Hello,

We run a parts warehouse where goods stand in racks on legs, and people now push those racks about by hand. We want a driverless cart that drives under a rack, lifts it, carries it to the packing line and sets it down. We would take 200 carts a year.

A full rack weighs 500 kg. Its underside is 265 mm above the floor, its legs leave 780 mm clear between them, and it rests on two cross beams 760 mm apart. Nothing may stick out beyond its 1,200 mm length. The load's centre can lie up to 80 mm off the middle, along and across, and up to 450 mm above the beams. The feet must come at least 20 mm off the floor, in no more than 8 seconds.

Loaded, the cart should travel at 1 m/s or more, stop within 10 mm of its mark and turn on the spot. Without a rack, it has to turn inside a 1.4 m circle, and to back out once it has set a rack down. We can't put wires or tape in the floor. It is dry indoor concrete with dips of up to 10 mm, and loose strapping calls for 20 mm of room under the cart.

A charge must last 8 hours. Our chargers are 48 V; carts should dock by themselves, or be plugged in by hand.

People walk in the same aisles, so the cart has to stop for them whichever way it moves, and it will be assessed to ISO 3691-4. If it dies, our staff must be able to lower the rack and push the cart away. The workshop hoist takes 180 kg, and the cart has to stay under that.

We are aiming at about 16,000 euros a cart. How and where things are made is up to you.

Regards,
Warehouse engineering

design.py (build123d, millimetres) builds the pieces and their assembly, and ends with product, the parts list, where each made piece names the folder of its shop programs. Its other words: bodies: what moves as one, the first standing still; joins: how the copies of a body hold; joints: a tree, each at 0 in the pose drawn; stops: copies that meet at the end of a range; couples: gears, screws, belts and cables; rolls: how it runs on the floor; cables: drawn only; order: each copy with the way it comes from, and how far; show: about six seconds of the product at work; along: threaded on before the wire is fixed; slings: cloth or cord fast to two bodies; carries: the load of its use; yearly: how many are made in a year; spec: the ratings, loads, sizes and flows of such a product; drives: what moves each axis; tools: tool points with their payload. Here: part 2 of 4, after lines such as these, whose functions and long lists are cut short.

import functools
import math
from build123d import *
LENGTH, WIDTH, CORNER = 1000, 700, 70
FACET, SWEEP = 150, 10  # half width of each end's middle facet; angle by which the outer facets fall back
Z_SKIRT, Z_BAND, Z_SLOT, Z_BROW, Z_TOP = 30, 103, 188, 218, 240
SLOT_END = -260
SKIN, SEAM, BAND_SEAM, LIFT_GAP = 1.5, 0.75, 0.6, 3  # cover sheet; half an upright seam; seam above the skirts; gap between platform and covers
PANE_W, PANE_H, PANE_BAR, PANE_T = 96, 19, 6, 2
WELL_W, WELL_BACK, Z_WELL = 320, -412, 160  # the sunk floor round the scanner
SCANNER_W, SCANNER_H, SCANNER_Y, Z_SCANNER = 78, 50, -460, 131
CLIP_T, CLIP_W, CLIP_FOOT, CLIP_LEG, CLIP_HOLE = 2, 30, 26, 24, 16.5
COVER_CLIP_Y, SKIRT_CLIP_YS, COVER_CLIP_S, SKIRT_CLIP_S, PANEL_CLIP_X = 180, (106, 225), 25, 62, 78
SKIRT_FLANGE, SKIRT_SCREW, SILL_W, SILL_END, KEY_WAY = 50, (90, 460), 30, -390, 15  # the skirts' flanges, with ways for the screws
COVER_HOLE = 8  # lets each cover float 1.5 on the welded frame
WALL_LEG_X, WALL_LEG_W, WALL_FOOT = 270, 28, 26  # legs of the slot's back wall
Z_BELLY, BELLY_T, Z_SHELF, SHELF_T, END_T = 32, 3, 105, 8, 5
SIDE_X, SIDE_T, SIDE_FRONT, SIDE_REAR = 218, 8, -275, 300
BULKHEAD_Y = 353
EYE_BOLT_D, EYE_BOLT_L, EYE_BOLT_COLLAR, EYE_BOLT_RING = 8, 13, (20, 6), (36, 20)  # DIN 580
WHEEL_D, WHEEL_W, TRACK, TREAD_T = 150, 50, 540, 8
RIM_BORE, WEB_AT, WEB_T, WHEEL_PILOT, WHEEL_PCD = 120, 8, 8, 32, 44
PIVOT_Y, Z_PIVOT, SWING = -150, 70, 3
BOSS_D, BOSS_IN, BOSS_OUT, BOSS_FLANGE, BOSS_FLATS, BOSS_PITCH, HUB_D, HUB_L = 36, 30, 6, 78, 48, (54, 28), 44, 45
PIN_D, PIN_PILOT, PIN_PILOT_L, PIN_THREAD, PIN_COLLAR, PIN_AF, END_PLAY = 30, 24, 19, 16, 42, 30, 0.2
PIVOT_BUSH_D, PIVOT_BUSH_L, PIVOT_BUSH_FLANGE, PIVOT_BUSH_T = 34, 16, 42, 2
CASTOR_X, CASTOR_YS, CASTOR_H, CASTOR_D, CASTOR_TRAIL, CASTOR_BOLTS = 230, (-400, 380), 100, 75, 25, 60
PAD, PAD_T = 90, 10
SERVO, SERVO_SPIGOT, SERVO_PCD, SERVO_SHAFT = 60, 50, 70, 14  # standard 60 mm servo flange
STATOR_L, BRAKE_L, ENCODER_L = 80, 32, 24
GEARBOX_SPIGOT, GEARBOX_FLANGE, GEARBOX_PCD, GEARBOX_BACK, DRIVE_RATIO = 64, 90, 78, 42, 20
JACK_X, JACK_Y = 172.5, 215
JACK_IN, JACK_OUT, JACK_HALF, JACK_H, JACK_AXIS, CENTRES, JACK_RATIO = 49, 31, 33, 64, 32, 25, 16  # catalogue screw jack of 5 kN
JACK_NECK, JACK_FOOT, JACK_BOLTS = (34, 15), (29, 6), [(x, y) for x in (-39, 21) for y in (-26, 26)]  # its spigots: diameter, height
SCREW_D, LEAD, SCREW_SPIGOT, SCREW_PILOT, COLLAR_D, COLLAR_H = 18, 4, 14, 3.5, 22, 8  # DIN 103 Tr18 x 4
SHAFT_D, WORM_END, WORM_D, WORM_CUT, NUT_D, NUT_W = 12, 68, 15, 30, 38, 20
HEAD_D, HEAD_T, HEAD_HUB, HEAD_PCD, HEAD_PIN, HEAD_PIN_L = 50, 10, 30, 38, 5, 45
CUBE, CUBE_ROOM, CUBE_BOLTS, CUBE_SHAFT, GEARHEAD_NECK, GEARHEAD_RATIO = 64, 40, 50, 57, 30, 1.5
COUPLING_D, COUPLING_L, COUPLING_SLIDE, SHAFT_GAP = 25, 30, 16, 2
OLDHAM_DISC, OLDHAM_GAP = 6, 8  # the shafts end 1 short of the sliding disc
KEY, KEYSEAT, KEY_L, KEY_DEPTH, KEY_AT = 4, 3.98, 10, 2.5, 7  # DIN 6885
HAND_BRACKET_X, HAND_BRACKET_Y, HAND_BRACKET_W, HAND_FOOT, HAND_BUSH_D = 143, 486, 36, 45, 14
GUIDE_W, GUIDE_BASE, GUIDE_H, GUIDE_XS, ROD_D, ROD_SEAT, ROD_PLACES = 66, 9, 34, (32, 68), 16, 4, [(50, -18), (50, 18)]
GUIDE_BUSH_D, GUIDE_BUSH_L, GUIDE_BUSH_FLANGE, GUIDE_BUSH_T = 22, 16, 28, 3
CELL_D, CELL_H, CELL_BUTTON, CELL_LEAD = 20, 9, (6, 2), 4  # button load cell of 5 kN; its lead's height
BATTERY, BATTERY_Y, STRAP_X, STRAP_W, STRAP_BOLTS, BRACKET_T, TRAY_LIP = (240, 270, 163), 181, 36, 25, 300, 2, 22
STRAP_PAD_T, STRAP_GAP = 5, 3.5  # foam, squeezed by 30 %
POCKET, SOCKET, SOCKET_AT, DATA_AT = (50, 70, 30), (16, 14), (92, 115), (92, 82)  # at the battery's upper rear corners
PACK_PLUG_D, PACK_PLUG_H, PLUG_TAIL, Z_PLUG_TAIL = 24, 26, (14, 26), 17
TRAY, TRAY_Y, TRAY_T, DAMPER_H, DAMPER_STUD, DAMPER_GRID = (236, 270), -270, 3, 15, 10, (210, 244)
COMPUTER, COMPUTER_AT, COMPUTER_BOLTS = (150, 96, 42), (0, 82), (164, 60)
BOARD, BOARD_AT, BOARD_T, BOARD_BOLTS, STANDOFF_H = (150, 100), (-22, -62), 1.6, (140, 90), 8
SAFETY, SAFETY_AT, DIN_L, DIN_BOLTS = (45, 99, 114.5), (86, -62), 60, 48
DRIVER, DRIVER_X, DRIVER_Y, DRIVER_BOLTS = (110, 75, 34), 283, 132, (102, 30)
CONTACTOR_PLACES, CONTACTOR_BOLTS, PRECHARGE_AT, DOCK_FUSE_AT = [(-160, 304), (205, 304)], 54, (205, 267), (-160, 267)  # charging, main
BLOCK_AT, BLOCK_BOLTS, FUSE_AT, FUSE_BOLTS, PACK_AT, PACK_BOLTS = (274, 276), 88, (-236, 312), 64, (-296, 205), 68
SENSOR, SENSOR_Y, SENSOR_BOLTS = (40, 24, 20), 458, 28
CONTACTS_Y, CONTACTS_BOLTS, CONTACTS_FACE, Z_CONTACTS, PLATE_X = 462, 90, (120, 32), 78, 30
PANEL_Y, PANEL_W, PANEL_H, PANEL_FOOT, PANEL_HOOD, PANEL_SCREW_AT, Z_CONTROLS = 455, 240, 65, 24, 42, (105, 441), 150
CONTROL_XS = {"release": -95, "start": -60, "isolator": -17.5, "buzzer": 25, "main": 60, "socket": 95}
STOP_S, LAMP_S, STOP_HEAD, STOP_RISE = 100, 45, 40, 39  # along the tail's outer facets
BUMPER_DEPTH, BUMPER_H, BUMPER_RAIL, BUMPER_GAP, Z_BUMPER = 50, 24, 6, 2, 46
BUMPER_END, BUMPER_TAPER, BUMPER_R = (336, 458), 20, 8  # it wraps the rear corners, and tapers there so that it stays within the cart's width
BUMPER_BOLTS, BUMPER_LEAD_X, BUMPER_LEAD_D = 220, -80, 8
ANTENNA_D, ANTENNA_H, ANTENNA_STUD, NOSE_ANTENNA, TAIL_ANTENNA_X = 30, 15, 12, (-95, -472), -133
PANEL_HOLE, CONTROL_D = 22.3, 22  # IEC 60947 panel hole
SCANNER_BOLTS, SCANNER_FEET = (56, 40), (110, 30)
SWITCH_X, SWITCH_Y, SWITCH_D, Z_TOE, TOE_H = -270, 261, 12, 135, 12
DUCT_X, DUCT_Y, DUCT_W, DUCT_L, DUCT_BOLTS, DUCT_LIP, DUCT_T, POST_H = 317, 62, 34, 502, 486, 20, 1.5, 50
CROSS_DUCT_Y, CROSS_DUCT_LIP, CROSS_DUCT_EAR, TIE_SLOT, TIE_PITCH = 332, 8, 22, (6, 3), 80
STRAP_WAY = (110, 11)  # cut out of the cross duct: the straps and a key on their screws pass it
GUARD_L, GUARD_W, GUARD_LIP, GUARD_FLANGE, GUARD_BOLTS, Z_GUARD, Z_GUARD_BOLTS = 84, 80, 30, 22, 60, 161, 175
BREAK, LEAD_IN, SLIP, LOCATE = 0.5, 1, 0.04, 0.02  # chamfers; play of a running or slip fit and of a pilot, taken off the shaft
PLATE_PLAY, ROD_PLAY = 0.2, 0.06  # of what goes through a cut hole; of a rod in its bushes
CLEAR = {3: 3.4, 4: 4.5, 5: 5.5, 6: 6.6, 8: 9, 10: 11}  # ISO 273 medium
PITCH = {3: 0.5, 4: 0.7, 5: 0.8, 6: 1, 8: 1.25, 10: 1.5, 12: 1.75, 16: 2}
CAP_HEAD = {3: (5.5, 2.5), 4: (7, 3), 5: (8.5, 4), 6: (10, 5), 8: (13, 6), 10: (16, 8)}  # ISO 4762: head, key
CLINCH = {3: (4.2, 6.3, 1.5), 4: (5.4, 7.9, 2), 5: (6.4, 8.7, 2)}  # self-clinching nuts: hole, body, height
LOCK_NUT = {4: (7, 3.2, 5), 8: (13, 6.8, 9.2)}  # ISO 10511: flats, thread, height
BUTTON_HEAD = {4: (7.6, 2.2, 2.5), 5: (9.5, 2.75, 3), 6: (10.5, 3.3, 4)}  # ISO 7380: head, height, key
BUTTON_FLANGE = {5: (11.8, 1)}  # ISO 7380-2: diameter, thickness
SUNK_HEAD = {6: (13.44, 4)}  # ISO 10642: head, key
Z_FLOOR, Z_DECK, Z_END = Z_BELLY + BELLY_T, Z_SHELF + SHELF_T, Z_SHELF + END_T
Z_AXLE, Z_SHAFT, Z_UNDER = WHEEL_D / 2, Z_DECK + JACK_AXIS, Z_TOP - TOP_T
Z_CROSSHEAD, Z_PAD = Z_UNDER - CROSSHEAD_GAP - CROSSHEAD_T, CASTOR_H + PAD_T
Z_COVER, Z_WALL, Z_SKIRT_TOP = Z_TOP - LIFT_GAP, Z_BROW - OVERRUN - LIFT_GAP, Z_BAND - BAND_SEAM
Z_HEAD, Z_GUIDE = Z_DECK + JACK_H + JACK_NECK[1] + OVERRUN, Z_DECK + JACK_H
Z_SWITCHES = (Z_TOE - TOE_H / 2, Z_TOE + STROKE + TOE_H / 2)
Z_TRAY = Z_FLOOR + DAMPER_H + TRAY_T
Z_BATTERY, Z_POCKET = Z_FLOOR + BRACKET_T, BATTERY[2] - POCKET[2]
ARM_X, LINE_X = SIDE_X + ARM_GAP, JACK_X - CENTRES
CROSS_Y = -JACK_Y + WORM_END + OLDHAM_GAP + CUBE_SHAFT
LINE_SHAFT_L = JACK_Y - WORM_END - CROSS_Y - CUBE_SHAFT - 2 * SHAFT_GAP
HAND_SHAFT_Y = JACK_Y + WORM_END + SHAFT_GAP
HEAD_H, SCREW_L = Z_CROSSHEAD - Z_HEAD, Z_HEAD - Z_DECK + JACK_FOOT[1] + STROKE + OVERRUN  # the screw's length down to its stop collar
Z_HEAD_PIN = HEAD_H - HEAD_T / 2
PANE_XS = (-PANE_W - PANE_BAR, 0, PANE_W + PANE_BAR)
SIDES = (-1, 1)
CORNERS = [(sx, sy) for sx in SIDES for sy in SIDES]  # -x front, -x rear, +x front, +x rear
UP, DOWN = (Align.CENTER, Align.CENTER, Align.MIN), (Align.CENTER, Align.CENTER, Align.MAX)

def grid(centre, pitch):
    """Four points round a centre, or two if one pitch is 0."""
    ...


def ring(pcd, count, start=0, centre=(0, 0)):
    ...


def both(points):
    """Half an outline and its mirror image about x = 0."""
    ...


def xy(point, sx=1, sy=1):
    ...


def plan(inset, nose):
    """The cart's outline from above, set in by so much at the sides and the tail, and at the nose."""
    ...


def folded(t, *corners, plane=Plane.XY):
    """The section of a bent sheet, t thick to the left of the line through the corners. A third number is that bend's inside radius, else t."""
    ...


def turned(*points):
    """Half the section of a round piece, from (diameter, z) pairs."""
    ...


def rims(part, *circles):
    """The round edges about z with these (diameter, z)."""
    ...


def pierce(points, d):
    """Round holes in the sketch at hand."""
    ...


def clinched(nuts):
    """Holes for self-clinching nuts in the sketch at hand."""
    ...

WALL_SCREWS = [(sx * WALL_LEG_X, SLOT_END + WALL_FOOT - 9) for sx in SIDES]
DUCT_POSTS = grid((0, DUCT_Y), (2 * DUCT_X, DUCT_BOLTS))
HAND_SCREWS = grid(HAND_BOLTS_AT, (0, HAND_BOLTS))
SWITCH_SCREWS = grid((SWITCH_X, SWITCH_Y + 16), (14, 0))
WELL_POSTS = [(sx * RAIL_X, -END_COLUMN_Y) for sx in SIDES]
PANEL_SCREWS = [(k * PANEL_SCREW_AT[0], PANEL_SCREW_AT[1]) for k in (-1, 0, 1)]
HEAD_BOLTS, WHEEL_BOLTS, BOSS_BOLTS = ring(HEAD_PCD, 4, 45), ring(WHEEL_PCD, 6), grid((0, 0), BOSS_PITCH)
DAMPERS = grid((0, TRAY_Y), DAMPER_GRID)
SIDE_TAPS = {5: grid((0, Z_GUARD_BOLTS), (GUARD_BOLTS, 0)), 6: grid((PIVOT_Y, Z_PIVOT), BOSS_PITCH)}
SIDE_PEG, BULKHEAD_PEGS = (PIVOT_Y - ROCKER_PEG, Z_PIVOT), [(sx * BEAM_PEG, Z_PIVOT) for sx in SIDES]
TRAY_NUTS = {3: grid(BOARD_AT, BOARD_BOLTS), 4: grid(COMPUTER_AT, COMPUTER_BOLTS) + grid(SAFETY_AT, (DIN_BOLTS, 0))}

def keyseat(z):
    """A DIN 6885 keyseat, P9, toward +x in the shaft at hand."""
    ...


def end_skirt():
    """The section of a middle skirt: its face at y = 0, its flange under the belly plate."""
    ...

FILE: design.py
def make_nose_skirt():
    with BuildPart() as skirt:
        extrude(end_skirt(), FACET - SEAM, both=True)
        with BuildSketch(Plane.XZ):
            with Locations(*[(x, Z_BAND) for x in PANE_XS]):
                Rectangle(PANE_W, 2 * PANE_H)
        extrude(amount=-SKIN, mode=Mode.SUBTRACT)
        with Locations(*grid((0, LENGTH / 2 - SKIRT_SCREW[1]), (2 * SKIRT_SCREW[0], 0))):
            Hole(COVER_HOLE / 2)
        with Locations(*grid((0, SKIN + CLIP_HOLE), (2 * PANEL_CLIP_X, 0))):
            Hole(KEY_WAY / 2)
    return skirt.part


def make_tail_skirt():
    """Windows for the charging plates and the rear sensor."""
    with BuildPart() as skirt:
        extrude(end_skirt(), FACET - SEAM, both=True)
        with BuildSketch(Plane.XZ):
            with Locations((0, Z_CONTACTS)):
                RectangleRounded(CONTACTS_FACE[0] + 3, CONTACTS_FACE[1] + 3, 2)
            with Locations((-PANE_XS[2], Z_BAND)):
                Rectangle(SENSOR[0], 2 * PANE_H)
            with Locations(*grid((0, Z_BUMPER), (BUMPER_BOLTS, 0))):
                Circle(CLEAR[5] / 2)
            with Locations((-BUMPER_LEAD_X, Z_BUMPER)):
                Circle(BUMPER_LEAD_D / 2 + BREAK)
        extrude(amount=-SKIN, mode=Mode.SUBTRACT)
        with Locations(*grid((0, LENGTH / 2 - SKIRT_SCREW[1]), (2 * SKIRT_SCREW[0], 0))):
            Hole(COVER_HOLE / 2)
        with Locations(*grid((0, SKIN + CLIP_HOLE), (2 * PANEL_CLIP_X, 0))):
            Hole(KEY_WAY / 2)
    return skirt.part


def window_pane(width):
    """Tinted, clear to infrared; glued behind the skirt."""
    with BuildPart() as pane:
        with BuildSketch():
            RectangleRounded(width, PANE_H + 10, 1, align=(Align.CENTER, Align.MAX))
        extrude(amount=PANE_T)
    return pane.part


def make_pane():
    return window_pane(PANE_W - 2 * SEAM)


def make_tail_pane():
    return window_pane(SENSOR[0] + 16)


def make_slot_floor():
    with BuildPart() as floor:
        with BuildSketch():
            add(plan(SKIN + 2 * SEAM, SKIN + 2 * SEAM))
            with Locations((0, SLOT_END)):
                Rectangle(WIDTH, LENGTH, align=(Align.CENTER, Align.MIN), mode=Mode.SUBTRACT)
            with Locations((0, WELL_BACK)):
                RectangleRounded(WELL_W, LENGTH, 3, align=(Align.CENTER, Align.MAX), mode=Mode.SUBTRACT)
        extrude(amount=SKIN)
    return floor.part


def make_slot_wall():
    """Its straight top edge stays under the ribs and the fascia; the front rib stands right behind it, so a finger finds no hole."""
    with BuildPart() as wall:
        extrude(folded(SKIN, (0, Z_WALL - Z_DECK), (0, 0), (WALL_FOOT, 0), plane=Plane.YZ), WIDTH / 2 - SKIN - 2 * SEAM, both=True)
        with BuildSketch(Plane.XZ):  # only two legs reach down to the shelf
            with Locations((0, Z_SLOT - 8 - Z_DECK)):
                Rectangle(WIDTH, Z_TOP, align=(Align.CENTER, Align.MAX))
            with GridLocations(2 * WALL_LEG_X, 0, 2, 1):
                Rectangle(WALL_LEG_W, LENGTH, mode=Mode.SUBTRACT)
        extrude(amount=-WALL_FOOT, mode=Mode.SUBTRACT)
        with Locations(*[(x, y - SLOT_END) for x, y in WALL_SCREWS]):
            Hole(COVER_HOLE / 2)
    return wall.part


def make_scanner_well():
    """The foot of its back wall lies on y = 0."""
    x, high, front = WELL_W / 2 + SKIN, Z_SLOT - SKIN - Z_WELL, 5 - LENGTH / 2 - WELL_BACK
    with BuildPart() as well:
        extrude(folded(SKIN, (front, 0), (SKIN, 0), (SKIN, high), plane=Plane.YZ), x - 2 * SKIN, both=True)
        extrude(folded(SKIN, (-x, high), (-x, 0), (x, 0), (x, high), plane=Plane.XZ.offset(SKIN)), -front - SKIN, (0, -1, 0))
        with Locations((0, SKIN + 2 * SEAM - LENGTH / 2 - WELL_BACK)):  # backs the nose panel
            Box(2 * FACET - 4, 10, SKIN, align=(Align.CENTER, Align.MIN, Align.MIN))
        with BuildSketch():
            with Locations((0, SCANNER_Y + SCANNER_W / 2 + 1.5 - WELL_BACK)):
                Rectangle(SCANNER_W + 3, 2 * SCANNER_W, align=(Align.CENTER, Align.MAX))
            with Locations(*[(x, y - WELL_BACK) for x, y in WELL_POSTS]):
                Circle(COVER_HOLE / 2)
            with Locations((NOSE_ANTENNA[0], NOSE_ANTENNA[1] - WELL_BACK)):
                Circle(ANTENNA_STUD / 2 + PLATE_PLAY)
        extrude(amount=SKIN, mode=Mode.SUBTRACT)
    return well.part


def make_cover_clip():
    """Spot welded inside a cover, whose inner face is at x = 0.."""
    with BuildPart() as clip:
        extrude(folded(CLIP_T, (-CLIP_FOOT, 0), (0, 0), (0, CLIP_LEG), plane=Plane.XZ), CLIP_W / 2, both=True)
        with Locations((-CLIP_HOLE, 0)):
            Hole(COVER_HOLE / 2)
    return clip.part


# ---------------------------------------------------------------- Brackets and board

def hat(inside, high, foot):
    """The section of a hat bracket that stands on z = 0."""
    return folded(BRACKET_T, (-foot, 0), (-inside, 0), (-inside, high), (inside, high), (inside, 0), (foot, 0), plane=Plane.XZ)


def make_scanner_bracket():
    with BuildPart() as bracket:
        extrude(hat(SCANNER_W / 2 + 2, Z_SCANNER - Z_END - BRACKET_T, SCANNER_FEET[0] / 2 + 10), 30, both=True)
        with Locations(*grid((0, 0), SCANNER_BOLTS)):
            Hole(CLEAR[4] / 2)
        with BuildSketch():  # slots to aim the scanner
            with Locations(*grid((0, 0), SCANNER_FEET)):
                SlotCenterToCenter(4, CLEAR[5], rotation=90)
        extrude(amount=BRACKET_T, mode=Mode.SUBTRACT)
    return bracket.part


def make_battery_strap():
    with BuildPart() as strap:
        extrude(hat(BATTERY[1] / 2 + BRACKET_T + 1.5, Z_BATTERY + BATTERY[2] + STRAP_GAP - Z_FLOOR, STRAP_BOLTS / 2 + 9), STRAP_W / 2, both=True)
        with GridLocations(STRAP_BOLTS, 0, 2, 1):
            Hole(CLEAR[5] / 2)
    return strap.part


def make_strap_pad():
    with BuildPart() as pad:
        Box(BATTERY[1] - 20, STRAP_W, STRAP_PAD_T, align=UP)
    return pad.part


def make_electronics_tray():
    with BuildPart() as tray:
        with BuildSketch():
            RectangleRounded(*TRAY, 8)
            pierce(grid((0, 0), DAMPER_GRID), CLEAR[4])
            clinched(TRAY_NUTS)
        extrude(amount=TRAY_T)
    return tray.part


def make_control_board():
    with BuildPart() as board:
        with BuildSketch():
            Rectangle(*BOARD)
            pierce(grid((0, 0), BOARD_BOLTS), 3.2)
        extrude(amount=BOARD_T)
    return board.part


def make_control_panel():
    """Its face lies on y = 0; its hood keeps hands out of the cart, and stays below the apron."""
    with BuildPart() as panel:
        extrude(folded(BRACKET_T, (-PANEL_FOOT, 0), (0, 0), (0, PANEL_H), (PANEL_HOOD, PANEL_H), plane=Plane.YZ), PANEL_W / 2, both=True)
        with BuildSketch(Plane.XZ):
            with Locations(*[(x, Z_CONTROLS - Z_END) for x in CONTROL_XS.values()]):
                Circle(PANEL_HOLE / 2)
        extrude(amount=BRACKET_T, mode=Mode.SUBTRACT)
        with Locations(*[(x, y - PANEL_Y) for x, y in PANEL_SCREWS]):
            Hole(CLEAR[5] / 2)
    return panel.part


def make_switch_bracket():
    with BuildPart() as bracket:
        extrude(folded(BRACKET_T, (0, Z_SWITCHES[1] + 13 - Z_DECK), (0, 0), (26, 0), plane=Plane.YZ), 14, both=True)
        with BuildSketch(Plane.XZ):  # slots to set the switches
            with Locations(*[(0, z - Z_DECK) for z in Z_SWITCHES]):
                SlotCenterToCenter(4, SWITCH_D + 0.4, rotation=90)
        extrude(amount=-BRACKET_T, mode=Mode.SUBTRACT)
        with Locations(*[(x - SWITCH_X, y - SWITCH_Y) for x, y in SWITCH_SCREWS]):
            Hole(CLEAR[4] / 2)
    return bracket.part


def make_hand_bracket():
    with BuildPart() as bracket:
        extrude(folded(BRACKET_T, (-HAND_FOOT, 0), (0, 0), (0, Z_SHAFT - Z_END + HAND_BUSH_D), plane=Plane.YZ), HAND_BRACKET_W / 2, both=True)
        with Locations(Location((LINE_X - HAND_BRACKET_X, 0, Z_SHAFT - Z_END), (90, 0, 0))):
            Hole(HAND_BUSH_D / 2)
        with Locations(*[(x - HAND_BRACKET_X, y - HAND_BRACKET_Y) for x, y in HAND_SCREWS]):
            Hole(CLEAR[5] / 2)
    return bracket.part


def make_cable_duct():
    """Carries the harness along a side, well under the deck's ribs; its lip keeps it from the apron."""
    half = DUCT_W / 2
    with BuildPart() as duct:
        extrude(folded(DUCT_T, (-half, 0), (half, 0), (half, DUCT_LIP), plane=Plane.XZ), DUCT_L / 2, both=True)
        with Locations(*grid((0, 0), (0, DUCT_BOLTS))):
            Hole(CLEAR[5] / 2)
        with BuildSketch():  # for cable ties
            with Locations((half - 7, 0)), GridLocations(0, TIE_PITCH, 1, 6):
                SlotOverall(*TIE_SLOT, rotation=90)
        extrude(amount=DUCT_T, mode=Mode.SUBTRACT)
    return duct.part


def make_cross_duct():
    """Carries the harness across behind the battery, over the hand shaft and the end beam; its ears lie on the side ducts."""
    post_y = DUCT_POSTS[-1][1] - CROSS_DUCT_Y
    with BuildPart() as duct:
        extrude(folded(DUCT_T, (0, 0), (DUCT_W, 0), (DUCT_W, -CROSS_DUCT_LIP), plane=Plane.YZ), DUCT_X + CROSS_DUCT_EAR / 2, both=True)
        with BuildSketch():
            with Locations(*grid((0, post_y - CROSS_DUCT_EAR / 2), (2 * DUCT_X, 0))):
                Rectangle(CROSS_DUCT_EAR, CROSS_DUCT_EAR - post_y, align=(Align.CENTER, Align.MIN))
        extrude(amount=DUCT_T)
        with Locations(*grid((0, post_y), (2 * DUCT_X, 0))):
            Hole(CLEAR[5] / 2)
        with BuildSketch():
            RectangleRounded(STRAP_WAY[0], 2 * STRAP_WAY[1], 4)
            with Locations((0, DUCT_W - 7)), GridLocations(TIE_PITCH, 0, 8, 1):  # for cable ties
                SlotOverall(*TIE_SLOT)
        extrude(amount=DUCT_T, mode=Mode.SUBTRACT)
    return duct.part


def make_shaft_guard():
    """Reaches in from a side plate over the line shaft; the drive motor's leads are tied on top of it."""
    with BuildPart() as guard:
        extrude(folded(BRACKET_T, (-GUARD_W, -GUARD_LIP), (-GUARD_W, 0), (0, 0), (0, GUARD_FLANGE), plane=Plane.XZ), GUARD_L / 2, both=True)
        with Locations(*[Location((0, y, Z_GUARD_BOLTS - Z_GUARD), (0, 90, 0)) for y, _ in SIDE_TAPS[5]]):
            Hole(CLEAR[5] / 2)
        with BuildSketch():  # for cable ties
            with Locations((-24, 0)), GridLocations(28, GUARD_BOLTS, 2, 2):
                SlotOverall(*TIE_SLOT, rotation=90)
        extrude(amount=BRACKET_T, mode=Mode.SUBTRACT)
    return guard.part


# ---------------------------------------------------------------- Standard parts

@functools.cache
def make_cap_screw(d, length):
    head, key = CAP_HEAD[d]
    with BuildPart() as screw:
        revolve(turned((0, -length), (0.8 * d, -length), (d, 0.1 * d - length), (d, 0), (head, 0), (head, 0.9 * d), (head - 0.2 * d, d), (0, d)), Axis.Z)
        with BuildSketch(Plane.XY.offset(d)):
            RegularPolygon(key / 2, 6, major_radius=False)
        extrude(amount=-0.55 * d, mode=Mode.SUBTRACT)
    return screw.part


@functools.cache
def make_button_screw(d, length):
    head, high, key = BUTTON_HEAD[d]
    with BuildPart() as screw:
        revolve(turned((0, -length), (0.8 * d, -length), (d, 0.1 * d - length), (d, 0), (head, 0), (head, 0.15 * high), (0.8 * head, 0.65 * high), (0.48 * head, high), (0, high)), Axis.Z)
        with BuildSketch(Plane.XY.offset(high)):
            RegularPolygon(key / 2, 6, major_radius=False)
        extrude(amount=-0.6 * high, mode=Mode.SUBTRACT)
    return screw.part


@functools.cache
def make_flange_screw(d, length):
    with BuildPart() as screw:
        add(make_button_screw(d, length))
        Cylinder(BUTTON_FLANGE[d][0] / 2, BUTTON_FLANGE[d][1], align=UP)
    return screw.part


def make_sunk_screw(d, length):
    head, key = SUNK_HEAD[d]
    with BuildPart() as screw:
        revolve(turned((0, -length), (0.8 * d, -length), (d, 0.1 * d - length), (d, (d - head) / 2), (head, 0), (0, 0)), Axis.Z)
        with BuildSketch():
            RegularPolygon(key / 2, 6, major_radius=False)
        extrude(amount=-0.44 * d, mode=Mode.SUBTRACT)
    return screw.part


@functools.cache
def make_clinch_nut(d):
    shank, body, high = CLINCH[d]
    with BuildPart() as nut:
        revolve(turned((d, -0.9), (shank, -0.9), (shank, 0), (body, 0), (body, high), (d, high)), Axis.Z)
    return nut.part


def make_lock_nut(d):
    flats, thread, high = LOCK_NUT[d]
    with BuildPart() as nut:
        with BuildSketch():
            RegularPolygon(flats / 2, 6, major_radius=False)
        extrude(amount=thread)
        with Locations((0, 0, thread)):
            Cone(0.47 * flats, 0.4 * flats, high - thread, align=UP)
        Hole(d / 2)
    return nut.part


def make_eye_bolt():
    (collar, high), (outside, inside) = EYE_BOLT_COLLAR, EYE_BOLT_RING
    with BuildPart() as bolt:
        revolve(turned((0, -EYE_BOLT_L), (EYE_BOLT_D, -EYE_BOLT_L), (EYE_BOLT_D, 0), (collar, 0), (collar, high / 2), (4.5, high), (0, high)), Axis.Z)
        chamfer(rims(bolt, (EYE_BOLT_D, -EYE_BOLT_L)), 0.6 * PITCH[EYE_BOLT_D])
        with Locations(Location((0, 0, outside / 2), (90, 0, 0))):
            Torus((outside + inside) / 4, (outside - inside) / 4)
    return bolt.part


def flanged_bush(bore, outside, length, flange, thick):
    with BuildPart() as bush:
        revolve(turned((bore, thick - length), (outside, thick - length), (outside, 0), (flange, 0), (flange, thick), (bore, thick)), Axis.Z)
        chamfer(rims(bush, (outside, thick - length), (bore, thick)), 0.5)
    return bush.part


def make_pivot_bush():
    return flanged_bush(PIN_D, PIVOT_BUSH_D, PIVOT_BUSH_L, PIVOT_BUSH_FLANGE, PIVOT_BUSH_T)


def make_guide_bush():
    return flanged_bush(ROD_D, GUIDE_BUSH_D, GUIDE_BUSH_L, GUIDE_BUSH_FLANGE, GUIDE_BUSH_T)


def make_hand_bush():
    """Slit, and sprung into its sheet."""
    with BuildPart() as bush:
        revolve(turned((SHAFT_D + 0.1, 0.6), (HAND_BUSH_D + 3, 0.6), (HAND_BUSH_D + 3, 0), (HAND_BUSH_D, 0), (HAND_BUSH_D, -BRACKET_T), (HAND_BUSH_D + 0.8, -BRACKET_T),
                       (HAND_BUSH_D, -BRACKET_T - 0.6), (SHAFT_D + 0.1, -BRACKET_T - 0.6)), Axis.Z)
        Box(HAND_BUSH_D, 1.5, HAND_BUSH_D, align=(Align.MIN, Align.CENTER, Align.CENTER), mode=Mode.SUBTRACT)
    return bush.part


def make_shaft_key():
    with BuildPart() as key:
        with BuildSketch():
            SlotOverall(KEY_L, KEY)
        extrude(amount=KEY)
    return key.part


def make_spring_pin():
    with BuildPart() as pin:
        Cylinder(HEAD_PIN / 2, HEAD_PIN_L)
        chamfer(pin.edges().filter_by(GeomType.CIRCLE), 0.5)
        Hole(HEAD_PIN / 2 - 1)
        with Locations((0, -HEAD_PIN / 2)):
            Box(0.6, HEAD_PIN, HEAD_PIN_L, mode=Mode.SUBTRACT)
    return pin.part


def make_coupling():
    with BuildPart() as coupling:
        Cylinder(COUPLING_D / 2, COUPLING_L)
        chamfer(coupling.edges().filter_by(GeomType.CIRCLE), 0.8)
        with Locations((0, 0, -3), (0, 0, 3)):  # flexing grooves
            Torus(COUPLING_D / 2, 0.8, mode=Mode.SUBTRACT)
        Hole(SHAFT_D / 2)
        Box(SHAFT_D / 2 + 1.8, KEY, COUPLING_L, align=(Align.MIN, Align.CENTER, Align.CENTER), mode=Mode.SUBTRACT)
        with Locations((0, 0, -COUPLING_L / 2), (0, 0, COUPLING_L / 2)):  # clamping slits
            Box(COUPLING_D, 1, 20, align=(Align.MAX, Align.CENTER, Align.CENTER), mode=Mode.SUBTRACT)
    return coupling.part


def make_oldham_coupling():
    """Two hubs and the solid disc that slides between them, drawn as one."""
    with BuildPart() as coupling:
        add(make_coupling())
        Cylinder(COUPLING_D, OLDHAM_DISC, mode=Mode.SUBTRACT)
        Cylinder(COUPLING_D / 2 - 1, OLDHAM_DISC)
    return coupling.part


def make_bellows():
    high, neck = Z_CROSSHEAD - HEAD_T - Z_GUIDE - GUIDE_BASE, JACK_NECK[0]
    folds = [(HEAD_D if k % 2 else neck + 6, 6.5 + k * (high - 12) / 6) for k in range(7)]
    foot, top = neck - 0.9, HEAD_HUB - 0.8  # the cuffs are stretched on
    with BuildPart() as bellows:
        revolve(turned((foot, 0), (neck + 2, 0), (neck + 2, 6), *folds, (HEAD_HUB + 2, high - 5), (HEAD_HUB + 2, high), (top, high), (top, high - 5.6),
                       *[(d - 4, z) for d, z in reversed(folds[1:])], (foot, 6.9)), Axis.Z)
    return bellows.part


def standoff(d, across, high, stud):
    with BuildPart() as post:
        with BuildSketch():
            RegularPolygon(across / 2, 6, major_radius=False)
        extrude(amount=high)
        Cylinder(d / 2, stud, align=DOWN)
        with Locations((0, 0, high)):
            Hole(d / 2, min(2 * d, high - 2))
    return post.part


def make_board_standoff():
    return standoff(3, 5.5, STANDOFF_H, 6)


def make_post():
    return standoff(5, 8, POST_H, 8)


def make_damper_top():
    """The plate with the stud; the buffer is fitted with it uppermost."""
    with BuildPart() as top:
        revolve(turned((0, 1.5), (14.4, 1.5), (14.4, 0), (4, 0), (4, -DAMPER_STUD), (0, -DAMPER_STUD)), Axis.Z)
        chamfer(rims(top, (4, -DAMPER_STUD)), 0.48)
    return top.part


def make_damper_rubber():
    with BuildPart() as rubber:
        revolve(turned((0, 1.5), (15, 1.5), (15, DAMPER_H - 1.5), (6.28, DAMPER_H - 1.5), (6.28, DAMPER_H - 5.02), (0, DAMPER_H - 5.02)), Axis.Z)
    return rubber.part


def make_damper_foot():
    with BuildPart() as foot:
        revolve(turned((4, DAMPER_H), (14.4, DAMPER_H), (14.4, DAMPER_H - 1.5), (6.24, DAMPER_H - 1.5), (6.24, DAMPER_H - 5), (0, DAMPER_H - 5), (0, DAMPER_H - 4), (4, DAMPER_H - 4)), Axis.Z)
    return foot.part


# ---------------------------------------------------------------- Bought drives and castors

CASTOR_PLATE_T, CASTOR_RACE, CASTOR_WEB, CASTOR_TREAD = 8, 62, 14, 22
NOSE_L, OUTPUT_AT, OUTPUT_D = 38, TRACK / 2 + WEB_AT - ARM_X, 40  # hub gearbox, from its flange outward
POWER_PLUG, PLUG_H = 12 - STATOR_L, 12


def make_castor_plate():
    with BuildPart() as plate:
        with BuildSketch():
            RectangleRounded(PAD - 10, PAD - 10, 8)
            pierce(grid((0, 0), (CASTOR_BOLTS, CASTOR_BOLTS)), CLEAR[8])
        extrude(amount=-CASTOR_PLATE_T)
        revolve(turned((0, 0), (CASTOR_RACE, 0), (CASTOR_RACE, -15), (20, -15), (20, -20), (30, -20), (30, -22), (0, -22)), Axis.Z)  # ball race and king pin
    return plate.part


def make_castor_fork():
    axle = (CASTOR_TRAIL, CASTOR_D / 2 - CASTOR_H)
    with BuildPart() as fork:
        with BuildSketch(Plane.YZ):
            with Locations(axle):
                Circle(14)
            with Locations((0, -23)):
                Rectangle(CASTOR_RACE - 8, 2)
            make_hull()
        extrude(amount=CASTOR_WEB / 2, both=True)
        with Locations((0, 0, -15.05)):
            Cylinder(CASTOR_RACE / 2, 9, align=DOWN)
        revolve(turned((0, -15), (20.1, -15), (20.1, -19.95), (30.2, -19.95), (30.2, -22.2), (0, -22.2)), Axis.Z, mode=Mode.SUBTRACT)
        reach = CASTOR_WEB / 2 + CASTOR_TREAD - 3
        with Locations(Location((0, *axle), (0, 90, 0))):
            Cylinder(6, 2 * reach)
            with Locations((0, 0, -reach), (0, 0, reach)):
                Cylinder(9, 3)
    return fork.part


def make_castor_wheel():
    half = CASTOR_TREAD / 2
    with BuildPart() as wheel:
        revolve(turned((12.1, -half), (CASTOR_D, -half), (CASTOR_D, half), (CASTOR_D - 20, half), (CASTOR_D - 24, half - 4.8), (12.1, half - 4.8)), Axis.Z)
        fillet(rims(wheel, (CASTOR_D, -half), (CASTOR_D, half)), 4)
    return wheel.part


def octagon(z):
    with BuildSketch(Plane.XY.offset(z)) as section:
        RegularPolygon(SERVO / 2, 8, major_radius=False, rotation=22.5)
    return section.sketch


def plug(z, width):
    """A keyed plug on top of the motor at hand."""
    with Locations(Location((0, SERVO / 2 - 4, z), (-90, 0, 0))):
        Box(width, 14, PLUG_H + 4, align=UP)


def make_servo_case():
    with BuildPart() as case:
        with BuildSketch():
            RectangleRounded(SERVO, SERVO, 4)
            pierce(ring(SERVO_PCD, 4, 45), CLEAR[5])
        extrude(amount=-8)
        extrude(octagon(0), -STATOR_L)
        Cylinder(SERVO_SPIGOT / 2 - 0.02, 3, align=UP)
        plug(POWER_PLUG, 20)
        Hole(SERVO_SHAFT / 2 + 0.05)
        with Locations((0, 0, -14)):
            Cylinder(16, STATOR_L - 24, align=DOWN, mode=Mode.SUBTRACT)
    return case.part


def make_servo_rotor():
    with BuildPart() as rotor:
        revolve(turned((0, 30), (SERVO_SHAFT, 30), (SERVO_SHAFT, -14.1), (31, -14.1), (31, 10.1 - STATOR_L), (SERVO_SHAFT, 10.1 - STATOR_L), (SERVO_SHAFT, 1 - STATOR_L), (0, 1 - STATOR_L)), Axis.Z)
        with Locations((SERVO_SHAFT / 2 - 0.5, 0, 19)):  # key
            Box(5, 5, 20)
    return rotor.part


def make_servo_brake():
    with BuildPart() as brake:
        extrude(octagon(0), -BRAKE_L)
        chamfer(brake.edges().group_by(Axis.Z)[-1], 1)
        plug(-BRAKE_L / 2, 12)
    return brake.part


def make_servo_encoder():
    with BuildPart() as encoder:
        Cylinder(SERVO / 2 - 2, ENCODER_L, align=DOWN)
        fillet(encoder.edges().group_by(Axis.Z)[0], 3)
        plug(-ENCODER_L / 2, 16)
    return encoder.part


def servo_seat(plane):
    """The spigot, screw holes and coupling room for a servo motor, in the gearbox at hand."""
    with Locations(plane):
        CounterBoreHole(13, SERVO_SPIGOT / 2, 3.5, 36)
        with Locations(*ring(SERVO_PCD, 4, 45)):
            Hole(2.5, 12)


def make_gearbox_housing():
    with BuildPart() as housing:
        with BuildSketch():
            RectangleRounded(SERVO, SERVO, 4)
        extrude(amount=-GEARBOX_BACK)
        Cylinder(GEARBOX_FLANGE / 2, 8, align=DOWN)
        Cylinder(GEARBOX_SPIGOT / 2 - 0.02, NOSE_L, align=UP)
        chamfer(rims(housing, (GEARBOX_SPIGOT - 0.04, NOSE_L)), 1)
        with Locations(*ring(GEARBOX_PCD, 6)):
            Hole(3, 8)
        with Locations((0, 0, NOSE_L)):
            CounterBoreHole(5.05, OUTPUT_D / 2 + 0.05, 20)
        servo_seat(Location((0, 0, -GEARBOX_BACK), (180, 0, 0)))
    return housing.part

def make_gearbox_output():
    with BuildPart() as output:
        revolve(turned((0, NOSE_L - 4), (11, NOSE_L - 4), (11, NOSE_L - 19.9), (OUTPUT_D, NOSE_L - 19.9), (OUTPUT_D, NOSE_L + 0.3), (56, NOSE_L + 0.3), (56, OUTPUT_AT), (WHEEL_PILOT - 0.03, OUTPUT_AT),
                       (WHEEL_PILOT - 0.03, OUTPUT_AT + 5), (0, OUTPUT_AT + 5)), Axis.Z)
        with Locations(*[(x, y, OUTPUT_AT) for x, y in WHEEL_BOLTS]):
            Hole(3, 10)
    return output.part


def input_shaft(reach, *gear):
    """A gearbox's input, measured from the motor's flange."""
    with BuildPart() as shaft:
        revolve(turned((SERVO_SHAFT, 5), (25, 5), (25, 35.9), (10, 35.9), (10, reach), *gear, (0, gear[-1][1] if gear else reach), (0, 30), (SERVO_SHAFT, 30)), Axis.Z)
        with Locations((SERVO_SHAFT / 2 - 0.3, 0, 17.5)):
            Box(5, 5, 25, mode=Mode.SUBTRACT)
    return shaft.part


def pitch_cone(ratio):
    """The face of a bevel gear, as (diameter, distance from the apex), whose mate has this ratio to it."""
    return [(2 * reach / max(ratio, 1) - 0.6, reach * min(ratio, 1)) for reach in (CUBE_ROOM / 2 - 2, CUBE_ROOM / 4)]


def make_gearbox_input():
    return input_shaft(GEARBOX_BACK + NOSE_L - 4.5)


def make_gearhead_input():
    gear = [(d, CUBE / 2 + GEARHEAD_NECK - z) for d, z in pitch_cone(GEARHEAD_RATIO)]
    return input_shaft(gear[0][1], *gear)


def cube():
    """The case at hand gets a gear cube with four bolts, which stands either way up."""
    Box(CUBE, CUBE, CUBE)
    for turn in (0, 180):
        with Locations(Rot(turn, 0, 0)), Locations((0, 0, CUBE / 2)), GridLocations(CUBE_BOLTS, CUBE_BOLTS, 2, 2):
            CounterBoreHole(CLEAR[6] / 2, 5.5, 7, CUBE / 2)


def make_gearhead_case():
    with BuildPart() as case:
        with BuildSketch(Plane.XZ.offset(CUBE / 2)):
            RectangleRounded(SERVO, SERVO, 4)
        extrude(amount=GEARHEAD_NECK)
        cube()
        Cylinder(17, CUBE + 8, rotation=(0, 90, 0))
        Cylinder(SHAFT_D / 2 + 0.05, 2 * CUBE, rotation=(0, 90, 0), mode=Mode.SUBTRACT)
        Cylinder(5.05, CUBE, rotation=(90, 0, 0), align=UP, mode=Mode.SUBTRACT)
        Box(CUBE_ROOM, CUBE_ROOM, CUBE_ROOM, mode=Mode.SUBTRACT)
        servo_seat(Plane.XZ.offset(CUBE / 2 + GEARHEAD_NECK))
    return case.part


def make_bevel_case():
    with BuildPart() as case:
        cube()
        Cylinder(17, CUBE + 8, rotation=(90, 0, 0))
        Cylinder(17, CUBE / 2 + 4, rotation=(0, -90, 0), align=UP)
        Cylinder(SHAFT_D / 2 + 0.05, 2 * CUBE, rotation=(90, 0, 0), mode=Mode.SUBTRACT)
        Cylinder(SHAFT_D / 2 + 0.05, CUBE, rotation=(0, -90, 0), align=UP, mode=Mode.SUBTRACT)
        Box(CUBE_ROOM, CUBE_ROOM, CUBE_ROOM, mode=Mode.SUBTRACT)
    return case.part


def keyed_shaft(start, end, ratio=1):
    """Along z, with a key toward +x at each end that stands out of its case."""
    with BuildPart() as shaft:
        with Locations((0, 0, start)):
            Cylinder(SHAFT_D / 2, end - start, align=UP)
        chamfer(shaft.edges().filter_by(GeomType.CIRCLE), 0.5)
        heel, toe = pitch_cone(ratio)
        revolve(turned((0, heel[1]), heel, toe, (0, toe[1])), Axis.Z)
        for z in (start, end):
            if abs(z) > CUBE / 2:
                extrude(keyseat(z - math.copysign(KEY_AT, z)), KEY)
    return shaft.part


def make_gearhead_output():
    reach = LINE_X - CUBE_SHAFT - OLDHAM_GAP
    return keyed_shaft(-reach, reach, 1 / GEARHEAD_RATIO)


def make_bevel_output():
    return keyed_shaft(-CUBE_SHAFT, CUBE_SHAFT)


def make_bevel_input():
    return keyed_shaft(CUBE_ROOM / 4, CUBE_SHAFT)


def make_jack_housing():
    """The screw's axis is z, the worm lies along y. Its thrust and worm bearings and its seals aren't drawn."""
    (neck, rise), (foot, drop) = JACK_NECK, JACK_FOOT
    with BuildPart() as housing:
        with Locations(((JACK_OUT - JACK_IN) / 2, 0)):
            Box(JACK_IN + JACK_OUT, 2 * JACK_HALF, JACK_H, align=UP)
        fillet(housing.edges().filter_by(Axis.Z), 3)
        revolve(turned((0, -drop), (foot, -drop), (foot, 0), (neck - LOCATE, 0), (neck - LOCATE, JACK_H + rise), (0, JACK_H + rise)), Axis.Z)
        chamfer(rims(housing, (foot, -drop), (neck - LOCATE, JACK_H + rise)), BREAK)
        Hole(SCREW_D / 2 + 0.1)
        with Locations(Location((JACK_OUT, 0, JACK_AXIS), (0, 90, 0))):  # grease nipple
            Cylinder(3.5, 6, align=UP)
            with Locations((0, 0, 8)):
                Sphere(3.25)
        with Locations((0, 0, JACK_AXIS)):
            Cylinder(NUT_D / 2 + 0.05, NUT_W + 0.1, mode=Mode.SUBTRACT)
        with Locations(Location((-CENTRES, 0, JACK_AXIS), (90, 0, 0))):
            Hole(SHAFT_D / 2 + 0.05)
            Cylinder(WORM_D / 2 + 0.5, WORM_CUT + 0.1, mode=Mode.SUBTRACT)
        with Locations(*JACK_BOLTS):
            Hole(CLEAR[6] / 2)
    return housing.part


def worm_shaft(start):
    """A jack's worm, drawn at its pitch diameter, with a key in each end that stands out."""
    with BuildPart() as worm:
        with Locations((0, 0, start)):
            Cylinder(SHAFT_D / 2, WORM_END - start, align=UP)
        chamfer(worm.edges().filter_by(GeomType.CIRCLE), BREAK)
        Cylinder(WORM_D / 2, WORM_CUT)
        for z in (start, WORM_END):
            if abs(z) > JACK_HALF:
                extrude(keyseat(z - math.copysign(KEY_AT, z)), KEY)
    return worm.part


def make_worm():
    return worm_shaft(-JACK_HALF)


def make_through_worm():
    return worm_shaft(-WORM_END)


def make_worm_wheel():
    """Throated bronze wheel and lift nut in one."""
    with BuildPart() as wheel:
        Cylinder(NUT_D / 2, NUT_W)
        Torus(CENTRES, WORM_D / 2 + 0.1, mode=Mode.SUBTRACT)
        Hole(SCREW_D / 2 + 0.05)
    return wheel.part


def make_lift_screw():
    """Tr18 x 4 below its shoulder at z = 0. Its collar lands on the jack's foot: the upper stop, in line with the screw."""
    spigot, top, end = SCREW_SPIGOT - LOCATE, HEAD_H + SCREW_PILOT, -SCREW_L - COLLAR_H
    with BuildPart() as screw:
        revolve(turned((0, end), (COLLAR_D, end), (COLLAR_D, -SCREW_L), (SCREW_D, -SCREW_L), (SCREW_D, 0), (spigot, 0), (spigot, top), (0, top)), Axis.Z)
        chamfer(rims(screw, (COLLAR_D, end), (spigot, top)), LEAD_IN)
        with Locations(Location((0, 0, Z_HEAD_PIN), (90, 0, 0))):
            Hole(HEAD_PIN / 2)
    return screw.part


# ---------------------------------------------------------------- Bought electrics

DRIVER_PORTS, PORT_XS, PORT, CONTACTOR_STUD, FUSE_STUD = (-27, -9, 9, 27), (-37, -21), (14, 14, 8), 11, 15
COMPUTER_PORTS, BLOCK_PORTS = (-54, -27, 0, 27, 54), (-30, -18, -6, 6, 18, 30)
PRECHARGE, DOCK_FUSE, PACK, ISOLATOR = (42, 26, 24), (42, 20, 30), (56, 56, 40), (44, 44, 40)
BARREL, THREAD_END, LATCH_AT, BARB = 13, 9, 11, 0.5  # behind the panel's face
SAFETY_STEPS = ((49.5, 62), (37, 88), (24, SAFETY[2] + 5))  # its tiers of terminals: half length, height


def make_scanner_body():
    with BuildPart() as body:
        with BuildSketch():
            RectangleRounded(SCANNER_W, SCANNER_W, 2)
        extrude(amount=SCANNER_H)
        with Locations((0, 28, SCANNER_H)):  # spine behind the window
            Box(40, 20, 27, align=UP)
        with Locations((0, 0, SCANNER_H)):
            Cylinder(17, 11, align=UP)
        with Locations(Location((0, 0, 0), (180, 0, 0))), GridLocations(*SCANNER_BOLTS, 2, 2):
            Hole(2, 8)
    return body.part


def make_scanner_head():
    with BuildPart() as head:
        revolve(turned((0, 11), (35, 11), (62, 27), (62, 34), (58, 36), (0, 36)), Axis.Z)
        with Locations((0, 28, 0)):
            Box(40, 20, 27, align=UP, mode=Mode.SUBTRACT)
    return head.part


def make_infrared_sensor():
    """Hangs under z = 0 and looks toward -y.."""
    with BuildPart() as sensor:
        Box(*SENSOR, align=DOWN)
        fillet(sensor.edges().filter_by(Axis.Y), 2)
        with Locations(*[Location((x, -SENSOR[1] / 2, -SENSOR[2] / 2 - 1), (90, 0, 0)) for x in (-8, 8)]):
            Hole(5.5, 1.5)
        with Locations(*grid((0, -3), (SENSOR_BOLTS, 0))):
            Hole(1.5, 9)
    return sensor.part


def make_battery():
    """No pole is bare: plus and minus lie in touch-safe sockets, keyed apart, behind the pack's own fuse.."""
    with BuildPart() as battery:
        Box(*BATTERY, align=UP)
        fillet(battery.edges(), 4)
        with Locations((-88, 0, BATTERY[2]), (88, 0, BATTERY[2])):  # sunk handles
            Box(28, 110, 30, mode=Mode.SUBTRACT)
        with Locations(*[(sx * BATTERY[0] / 2, BATTERY[1] / 2, BATTERY[2]) for sx in SIDES]):
            Box(*[2 * size for size in POCKET], mode=Mode.SUBTRACT)
        with Locations(*[(sx * SOCKET_AT[0], SOCKET_AT[1], Z_POCKET) for sx in SIDES]):
            Cylinder(SOCKET[0] / 2, SOCKET[1], align=UP)
        with Locations((*DATA_AT, Z_POCKET)):  # the management's CAN socket
            Box(*PORT, align=UP)
    return battery.part


def make_battery_plug():
    """An insulated angled plug, its lead toward +x; its latch and contact aren't drawn."""
    with BuildPart() as body:
        revolve(turned((SOCKET[0] + 0.1, 0), (PACK_PLUG_D, 0), (PACK_PLUG_D, PACK_PLUG_H), (0, PACK_PLUG_H), (0, SOCKET[1] + BREAK), (SOCKET[0] + 0.1, SOCKET[1] + BREAK)), Axis.Z)
        chamfer(rims(body, (SOCKET[0] + 0.1, 0), (PACK_PLUG_D, PACK_PLUG_H)), LEAD_IN)
        with BuildSketch(Plane((PLUG_TAIL[1], 0, Z_PLUG_TAIL), z_dir=(-1, 0, 0))):
            Circle(PLUG_TAIL[0] / 2)
        extrude(amount=PLUG_TAIL[1] - SOCKET[0] / 2 - 1)
    return body.part


def module(ports):
    """A power module on its base plate, with plugs on top.."""
    with BuildPart() as box:
        with BuildSketch():
            RectangleRounded(*DRIVER[:2], 3)
            pierce(grid((0, 0), DRIVER_BOLTS), CLEAR[4])
        extrude(amount=3)
        Box(DRIVER[0] - 18, *DRIVER[1:], align=UP)
        with Locations((14, 0, DRIVER[2])), GridLocations(8, 0, 7, 1):  # fins
            Box(5, DRIVER[1], 14, mode=Mode.SUBTRACT)
        with Locations(*[(x, y, DRIVER[2]) for x, y in ports]):
            Box(*PORT, align=UP)
    return box.part


def make_servo_driver():
    return module([(x, y) for x in PORT_XS for y in DRIVER_PORTS])


def make_converter():
    return module([(PORT_XS[1], y) for y in DRIVER_PORTS[::3]])


def footed(length, width, bolts):
    """A foot with two M5 holes for the part at hand.."""
    with BuildSketch() as foot:
        RectangleRounded(length, width, 5)
        pierce(grid((0, 0), (bolts, 0)), CLEAR[5])
    return foot.sketch


def make_contactor():
    with BuildPart() as contactor:
        extrude(footed(CONTACTOR_BOLTS + 12, 44, CONTACTOR_BOLTS), 4)
        Cylinder(21, 50, align=UP)
        with Locations((-CONTACTOR_STUD, 0, 50), (CONTACTOR_STUD, 0, 50)):  # main studs in their boots
            Cylinder(7, 14, align=UP)
    return contactor.part


def make_fuse_block():
    with BuildPart() as block:
        extrude(footed(BLOCK_BOLTS + 12, 44, BLOCK_BOLTS), 4)
        Box(BLOCK_BOLTS - 12, 44, 26, align=UP)
        with Locations(*[(x, 0, 26) for x in BLOCK_PORTS]):
            Box(9, 36, 6, align=UP)
    return block.part


def make_main_fuse():
    with BuildPart() as holder:
        extrude(footed(FUSE_BOLTS + 12, 28, FUSE_BOLTS), 4)
        Box(FUSE_BOLTS - 12, 28, 24, align=UP)
        with Locations((-FUSE_STUD, 0, 24), (FUSE_STUD, 0, 24)):
            Cylinder(7, 8, align=UP)
    return holder.part


def footed_box(size, bolts):
    with BuildPart() as box:
        extrude(footed(bolts + 12, size[1], bolts), 4)
        Box(*size, align=UP)
        chamfer(box.edges().group_by(Axis.Z)[-1], 1)
    return box.part


def make_precharge_module():
    return footed_box(PRECHARGE, CONTACTOR_BOLTS)


def make_dock_fuse():
    return footed_box(DOCK_FUSE, CONTACTOR_BOLTS)


def make_release_pack():
    return footed_box(PACK, PACK_BOLTS)


def make_computer():
    with BuildPart() as computer:
        with BuildSketch():
            RectangleRounded(COMPUTER_BOLTS[0] + 12, COMPUTER[1], 4)
            pierce(grid((0, 0), COMPUTER_BOLTS), CLEAR[4])
        extrude(amount=2)
        Box(*COMPUTER, align=UP)
        with Locations((0, 0, COMPUTER[2])), GridLocations(10, 0, 14, 1):  # fins
            Box(6, COMPUTER[1], 14, mode=Mode.SUBTRACT)
        with Locations(*[(x, -COMPUTER[1] / 2 - 4, 24) for x in COMPUTER_PORTS]):
            Box(16, 8, 13)
    return computer.part


def make_din_rail():
    """EN 60715, 35 x 7.5."""
    with BuildPart() as rail:
        extrude(folded(1, (-17.5, 6.5), (-13.5, 6.5, 0.5), (-13.5, 0, 0.5), (13.5, 0, 0.5), (13.5, 6.5, 0.5), (17.5, 6.5), plane=Plane.YZ), DIN_L / 2, both=True)
        with GridLocations(DIN_BOLTS, 0, 2, 1):
            Hole(CLEAR[4] / 2)
    return rail.part


def make_safety_controller():
    (long, low), (middle, high), (short, top) = SAFETY_STEPS
    with BuildPart() as controller:
        with BuildSketch(Plane.YZ):
            Polygon(*both([(17.5, 7.5), (17.5, 6.5), (17, 6.5), (17, 5), (long, 5), (long, low), (middle, low), (middle, high), (short, high), (short, top)]), align=None)
        extrude(amount=SAFETY[0] / 2, both=True)
    return controller.part


def make_charging_block():
    """Hangs under the tail plate, its face toward +y.."""
    drop, face = Z_SHELF - Z_CONTACTS, LENGTH / 2 - CONTACTS_Y - 3
    with BuildPart() as block:
        with Locations((0, -3, 0)):
            Box(CONTACTS_FACE[0], 22, drop, align=DOWN)
        with Locations((0, -14, -drop)):
            Box(CONTACTS_FACE[0], face + 14, CONTACTS_FACE[1], align=(Align.CENTER, Align.MIN, Align.CENTER))
        with GridLocations(CONTACTS_BOLTS, 0, 2, 1):
            Hole(2.5, 13)
        with Locations(*[(sx * PLATE_X, face + 3, -drop) for sx in SIDES]):
            add(make_charging_plate(), mode=Mode.SUBTRACT)
    return block.part


def make_charging_plate():
    with BuildPart() as plate:
        Box(46, 6, 24, align=(Align.CENTER, Align.MAX, Align.CENTER))
        fillet(plate.edges().filter_by(Axis.Y), 3)
        with Locations((0, -7, 0)):  # a rim in the plastic
            Box(50, 2, 27)
    return plate.part


def make_antenna():
    """The sheet that it stands on is its ground plane."""
    with BuildPart() as antenna:
        revolve(turned((0, -12), (ANTENNA_STUD, -12), (ANTENNA_STUD, 0), (ANTENNA_D, 0), (ANTENNA_D, ANTENNA_H), (0, ANTENNA_H)), Axis.Z)
        fillet(rims(antenna, (ANTENNA_D, ANTENNA_H)), 5)
    return antenna.part


def bumper_strip(near, far):
    """What lies between these distances outside the tail's three facets and its two corners."""
    tip = Vector(BUMPER_END) + Vector(0, 2 * BUMPER_DEPTH).rotate(Axis.Z, BUMPER_TAPER)
    with BuildSketch() as strip:
        Polygon(*both([BUMPER_END, xy(tip)]), align=None)
        add(plan(-far, -far), mode=Mode.INTERSECT)
        add(plan(-near, -near), mode=Mode.SUBTRACT)
    return strip.sketch


def make_bumper_rail():
    back = Plane.XZ.offset(-LENGTH / 2)
    with BuildPart() as rail:
        extrude(bumper_strip(BUMPER_GAP, BUMPER_GAP + BUMPER_RAIL), BUMPER_H / 2, both=True)
        with Locations(back), GridLocations(BUMPER_BOLTS, 0, 2, 1):
            Cylinder(8, BUMPER_GAP, align=DOWN)
            Hole(2.5)
        with Locations(back), Locations((BUMPER_LEAD_X, 0, -BUMPER_GAP)):  # the lead's sleeve
            Cylinder(BUMPER_LEAD_D / 2, 10, align=UP)
    return rail.part


def make_bumper():
    """Foam round a two-channel contact strip.."""
    with BuildPart() as bumper:
        extrude(bumper_strip(BUMPER_GAP + BUMPER_RAIL, BUMPER_DEPTH), BUMPER_H / 2, both=True)
        fillet([bumper.edges().filter_by(Axis.Z).sort_by_distance((sx * WIDTH / 2, LENGTH / 2 + BUMPER_DEPTH))[0] for sx in SIDES], BUMPER_R)
    return bumper.part


def make_load_cell():
    """Stands on its rim.."""
    (button, rise), body = CELL_BUTTON, CELL_D - SLIP
    with BuildPart() as cell:
        revolve(turned((0, 0), (body, 0), (body, CELL_H - rise), (button, CELL_H - rise), (button, CELL_H), (0, CELL_H)), Axis.Z)
        chamfer(rims(cell, (body, 0), (button, CELL_H)), BREAK)
    return cell.part


def make_lift_switch():
    with BuildPart() as switch:
        revolve(turned((0, 11), (SWITCH_D - 1.5, 11), (SWITCH_D - 1.5, 10), (SWITCH_D, 10), (SWITCH_D, -24), (8, -24), (8, -29), (0, -29)), Axis.Z)
    return switch.part


def make_switch_nut():
    with BuildPart() as nut:
        with BuildSketch():
            RegularPolygon(8.5, 6, major_radius=False)
        extrude(amount=4)
        Hole(SWITCH_D / 2)
    return nut.part


def control(front, depth):
    """A 22 mm panel device: its collar lies on z = 0, its threaded body goes through the panel.."""
    with BuildPart() as body:
        revolve(turned((0, -depth), (CONTROL_D, -depth), (CONTROL_D, 0), (29, 0), (29, front), (0, front)), Axis.Z)
        fillet(rims(body, (29, front)), 1)
    return body.part


def barrel():
    """The body of a switch."""
    with BuildPart() as body:
        add(control(11, BARREL))
        revolve(turned((CONTROL_D - 2 * BARB, -LATCH_AT), (CONTROL_D, -LATCH_AT), (CONTROL_D, -THREAD_END), (CONTROL_D - 2 * BARB, -THREAD_END)), Axis.Z, mode=Mode.SUBTRACT)
    return body.part


def latch():
    """The two hooks by which a contact block holds on to its barrel.."""
    inside, tip = CONTROL_D + 0.2, CONTROL_D - 2 * BARB + 0.1
    with BuildPart() as hooks:
        revolve(turned((inside, -BARREL), (inside + 2, -BARREL), (inside + 2, -THREAD_END), (inside, -THREAD_END), (tip, 0.3 - LATCH_AT), (tip, -LATCH_AT), (inside, -LATCH_AT)), Axis.Z)
        Box(2 * CONTROL_D, 6, 2 * BARREL, mode=Mode.INTERSECT)
    return hooks.part


def make_stop_body():
    return control(11, BARREL)


def make_stop_head():
    with BuildPart() as head:
        revolve(turned((0, 11), (18, 11), (18, 20), (STOP_HEAD, 20), (STOP_HEAD, STOP_RISE), (0, STOP_RISE)), Axis.Z)
        fillet(rims(head, (STOP_HEAD, STOP_RISE)), 9)
    return head.part


def make_contact_block():
    with BuildPart() as block:
        with Locations((0, 0, -BARREL)):
            Box(29.5, 29.5, 6, align=DOWN)
            Box(20, 38, 34, align=DOWN)
    return block.part


def make_switch_contacts():
    with BuildPart() as block:
        add(make_contact_block())
        add(latch())
    return block.part


def make_lamp_body():
    return control(3, 42)


def make_lens():
    with BuildPart() as lens:
        with Locations((0, 0, 3)):
            Cylinder(13, 9, align=UP)
        fillet(lens.edges().group_by(Axis.Z)[-1], 3.5)
    return lens.part


def make_buzzer():
    with BuildPart() as buzzer:
        add(control(10, 42))
        with Locations((0, 0, 10)), PolarLocations(7, 6):
            Hole(1.5, 2)
    return buzzer.part


def make_charging_socket():
    with BuildPart() as socket:
        add(control(12, 28))
        with Locations((0, 0, 12)), GridLocations(9, 0, 2, 1):
            Hole(2, 10)
    return socket.part


def rotary_switch(long, wide, high):
    """With its handle or key."""
    with BuildPart() as switch:
        add(barrel())
        with BuildSketch(Plane.XY.offset(11)):
            SlotOverall(long, wide, rotation=90)
        extrude(amount=high)
    return switch.part


def make_main_switch():
    return rotary_switch(28, 8, 18)


def make_release_switch():
    return rotary_switch(20, 3, 24)


def make_isolator():
    return rotary_switch(38, 12, 22)


def make_isolator_contacts():
    with BuildPart() as block:
        with Locations((0, 0, -BARREL)):
            Box(*ISOLATOR, align=DOWN)
        fillet(block.edges().filter_by(Axis.Z), 4)
        add(latch())
    return block.part


def make_panel_nut():
    with BuildPart() as nut:
        with BuildSketch(Plane.XY.offset(-BRACKET_T)):
            Circle(14.5)
            pierce(ring(29, 12), 2.8)
            pierce([(0, 0)], CONTROL_D)
        extrude(amount=-6)
    return nut.part


# ---------------------------------------------------------------- Places

def facing(at, z_dir, x_dir):
    return Location(Plane(at, x_dir, z_dir))


def outward(sx, x, y, z):
    """On that side, z pointing outward and y up."""
    return facing((sx * x, y, z), (sx, 0, 0), (0, sx, 0))


def upright(sx, x, t):
    """A plate along the cart, between x and x + t on that side."""
    return Location(Plane.YZ.offset(x if sx > 0 else -x - t))


def across(y, z=0):
    """A plate across the cart, its rear face at y."""
    return Pos(0, y, z) * Rot(90, 0, 0)


def on(points, z):
    return [Pos(x, y, z) for x, y in points]


FLIP = Rot(180, 0, 0)
REARWARD = Rot(-90, 0, 0)
PIVOTS = [*[outward(sx, SIDE_X, PIVOT_Y, Z_PIVOT) for sx in SIDES], Pos(0, BULKHEAD_Y, Z_PIVOT) * REARWARD]
PEGS = [*[outward(sx, SIDE_X, *SIDE_PEG) for sx in SIDES], *[Pos(x, BULKHEAD_Y, z) * REARWARD for x, z in BULKHEAD_PEGS]]
HUBS = [place * Pos(0, 0, BOSS_OUT + PIVOT_BUSH_T) for place in PIVOTS]
CASTORS = [Pos(sx * CASTOR_X, y, CASTOR_H) for y in CASTOR_YS for sx in SIDES]
GEARBOXES = [outward(sx, ARM_X, 0, Z_AXLE) for sx in SIDES]
WHEELS = [outward(sx, TRACK / 2, 0, Z_AXLE) for sx in SIDES]
MOTORS = [*[place * Pos(0, 0, -GEARBOX_BACK) for place in GEARBOXES], facing((0, CROSS_Y - CUBE / 2 - GEARHEAD_NECK, Z_SHAFT), (0, 1, 0), (0, 0, -1))]
JACKS = [Pos(sx * JACK_X, sy * JACK_Y, Z_DECK) * Rot(0, 0, 90 - 90 * sx) for sx, sy in CORNERS]
NUTS = [jack * Pos(0, 0, JACK_AXIS) for jack in JACKS]
WORMS = [facing((sx * LINE_X, sy * JACK_Y, Z_SHAFT), (0, -sy, 0), (sx, 0, 0)) for sx, sy in CORNERS]
GUIDES = [jack * Pos(0, 0, JACK_H) for jack in JACKS]
CROSSHEADS = [jack * Pos(0, 0, Z_CROSSHEAD - Z_DECK) for jack in JACKS]
HEADS = [bar * Pos(0, 0, -HEAD_H) for bar in CROSSHEADS]
LINES = [facing((sx * LINE_X, CROSS_Y, Z_SHAFT), (0, 1, 0), (sx, 0, 0)) for sx in SIDES]
LINE_SHAFTS = [line * Pos(0, 0, CUBE_SHAFT + SHAFT_GAP) for line in LINES]
CROSS = facing((0, CROSS_Y, Z_SHAFT), (1, 0, 0), (0, 0, 1))
JOINT_AT, OLDHAM_AT = CUBE_SHAFT + SHAFT_GAP / 2, CUBE_SHAFT + OLDHAM_GAP / 2
HAND_SHAFT = LINES[1] * Pos(0, 0, HAND_SHAFT_Y - CROSS_Y)
COUPLINGS = [*[line * Pos(0, 0, z) for line in LINES for z in (JOINT_AT, JOINT_AT + LINE_SHAFT_L + SHAFT_GAP)], HAND_SHAFT * Pos(0, 0, -SHAFT_GAP / 2)]
OLDHAMS = [*[line * Pos(0, 0, -OLDHAM_AT) for line in LINES], *[CROSS * Pos(0, 0, sx * (LINE_X - OLDHAM_AT)) for sx in SIDES]]  # where two cases stand close together
KEY_SEAT = facing((SHAFT_D / 2 - KEY_DEPTH, 0, 0), (1, 0, 0), (0, 0, 1))
KEYS = [*[shaft * Pos(0, 0, z) * KEY_SEAT for shaft in LINE_SHAFTS for z in (KEY_AT, LINE_SHAFT_L - KEY_AT)], HAND_SHAFT * Pos(0, 0, KEY_AT) * KEY_SEAT]
MODULES = [Pos(sx * DRIVER_X, sy * DRIVER_Y, Z_DECK) * Rot(0, 0, 90 - 90 * sx) for sx, sy in ((-1, 1), (1, 1), (-1, -1), (1, -1))]  # two wheel drivers, lift driver, converter
BUFFERS = [place * FLIP for place in on(DAMPERS, Z_FLOOR + DAMPER_H)]
ON_TRAY = Pos(0, TRAY_Y, Z_TRAY)
CONTROLS = {name: facing((x, PANEL_Y, Z_CONTROLS), (0, 1, 0), (-1, 0, 0)) for name, x in CONTROL_XS.items()}
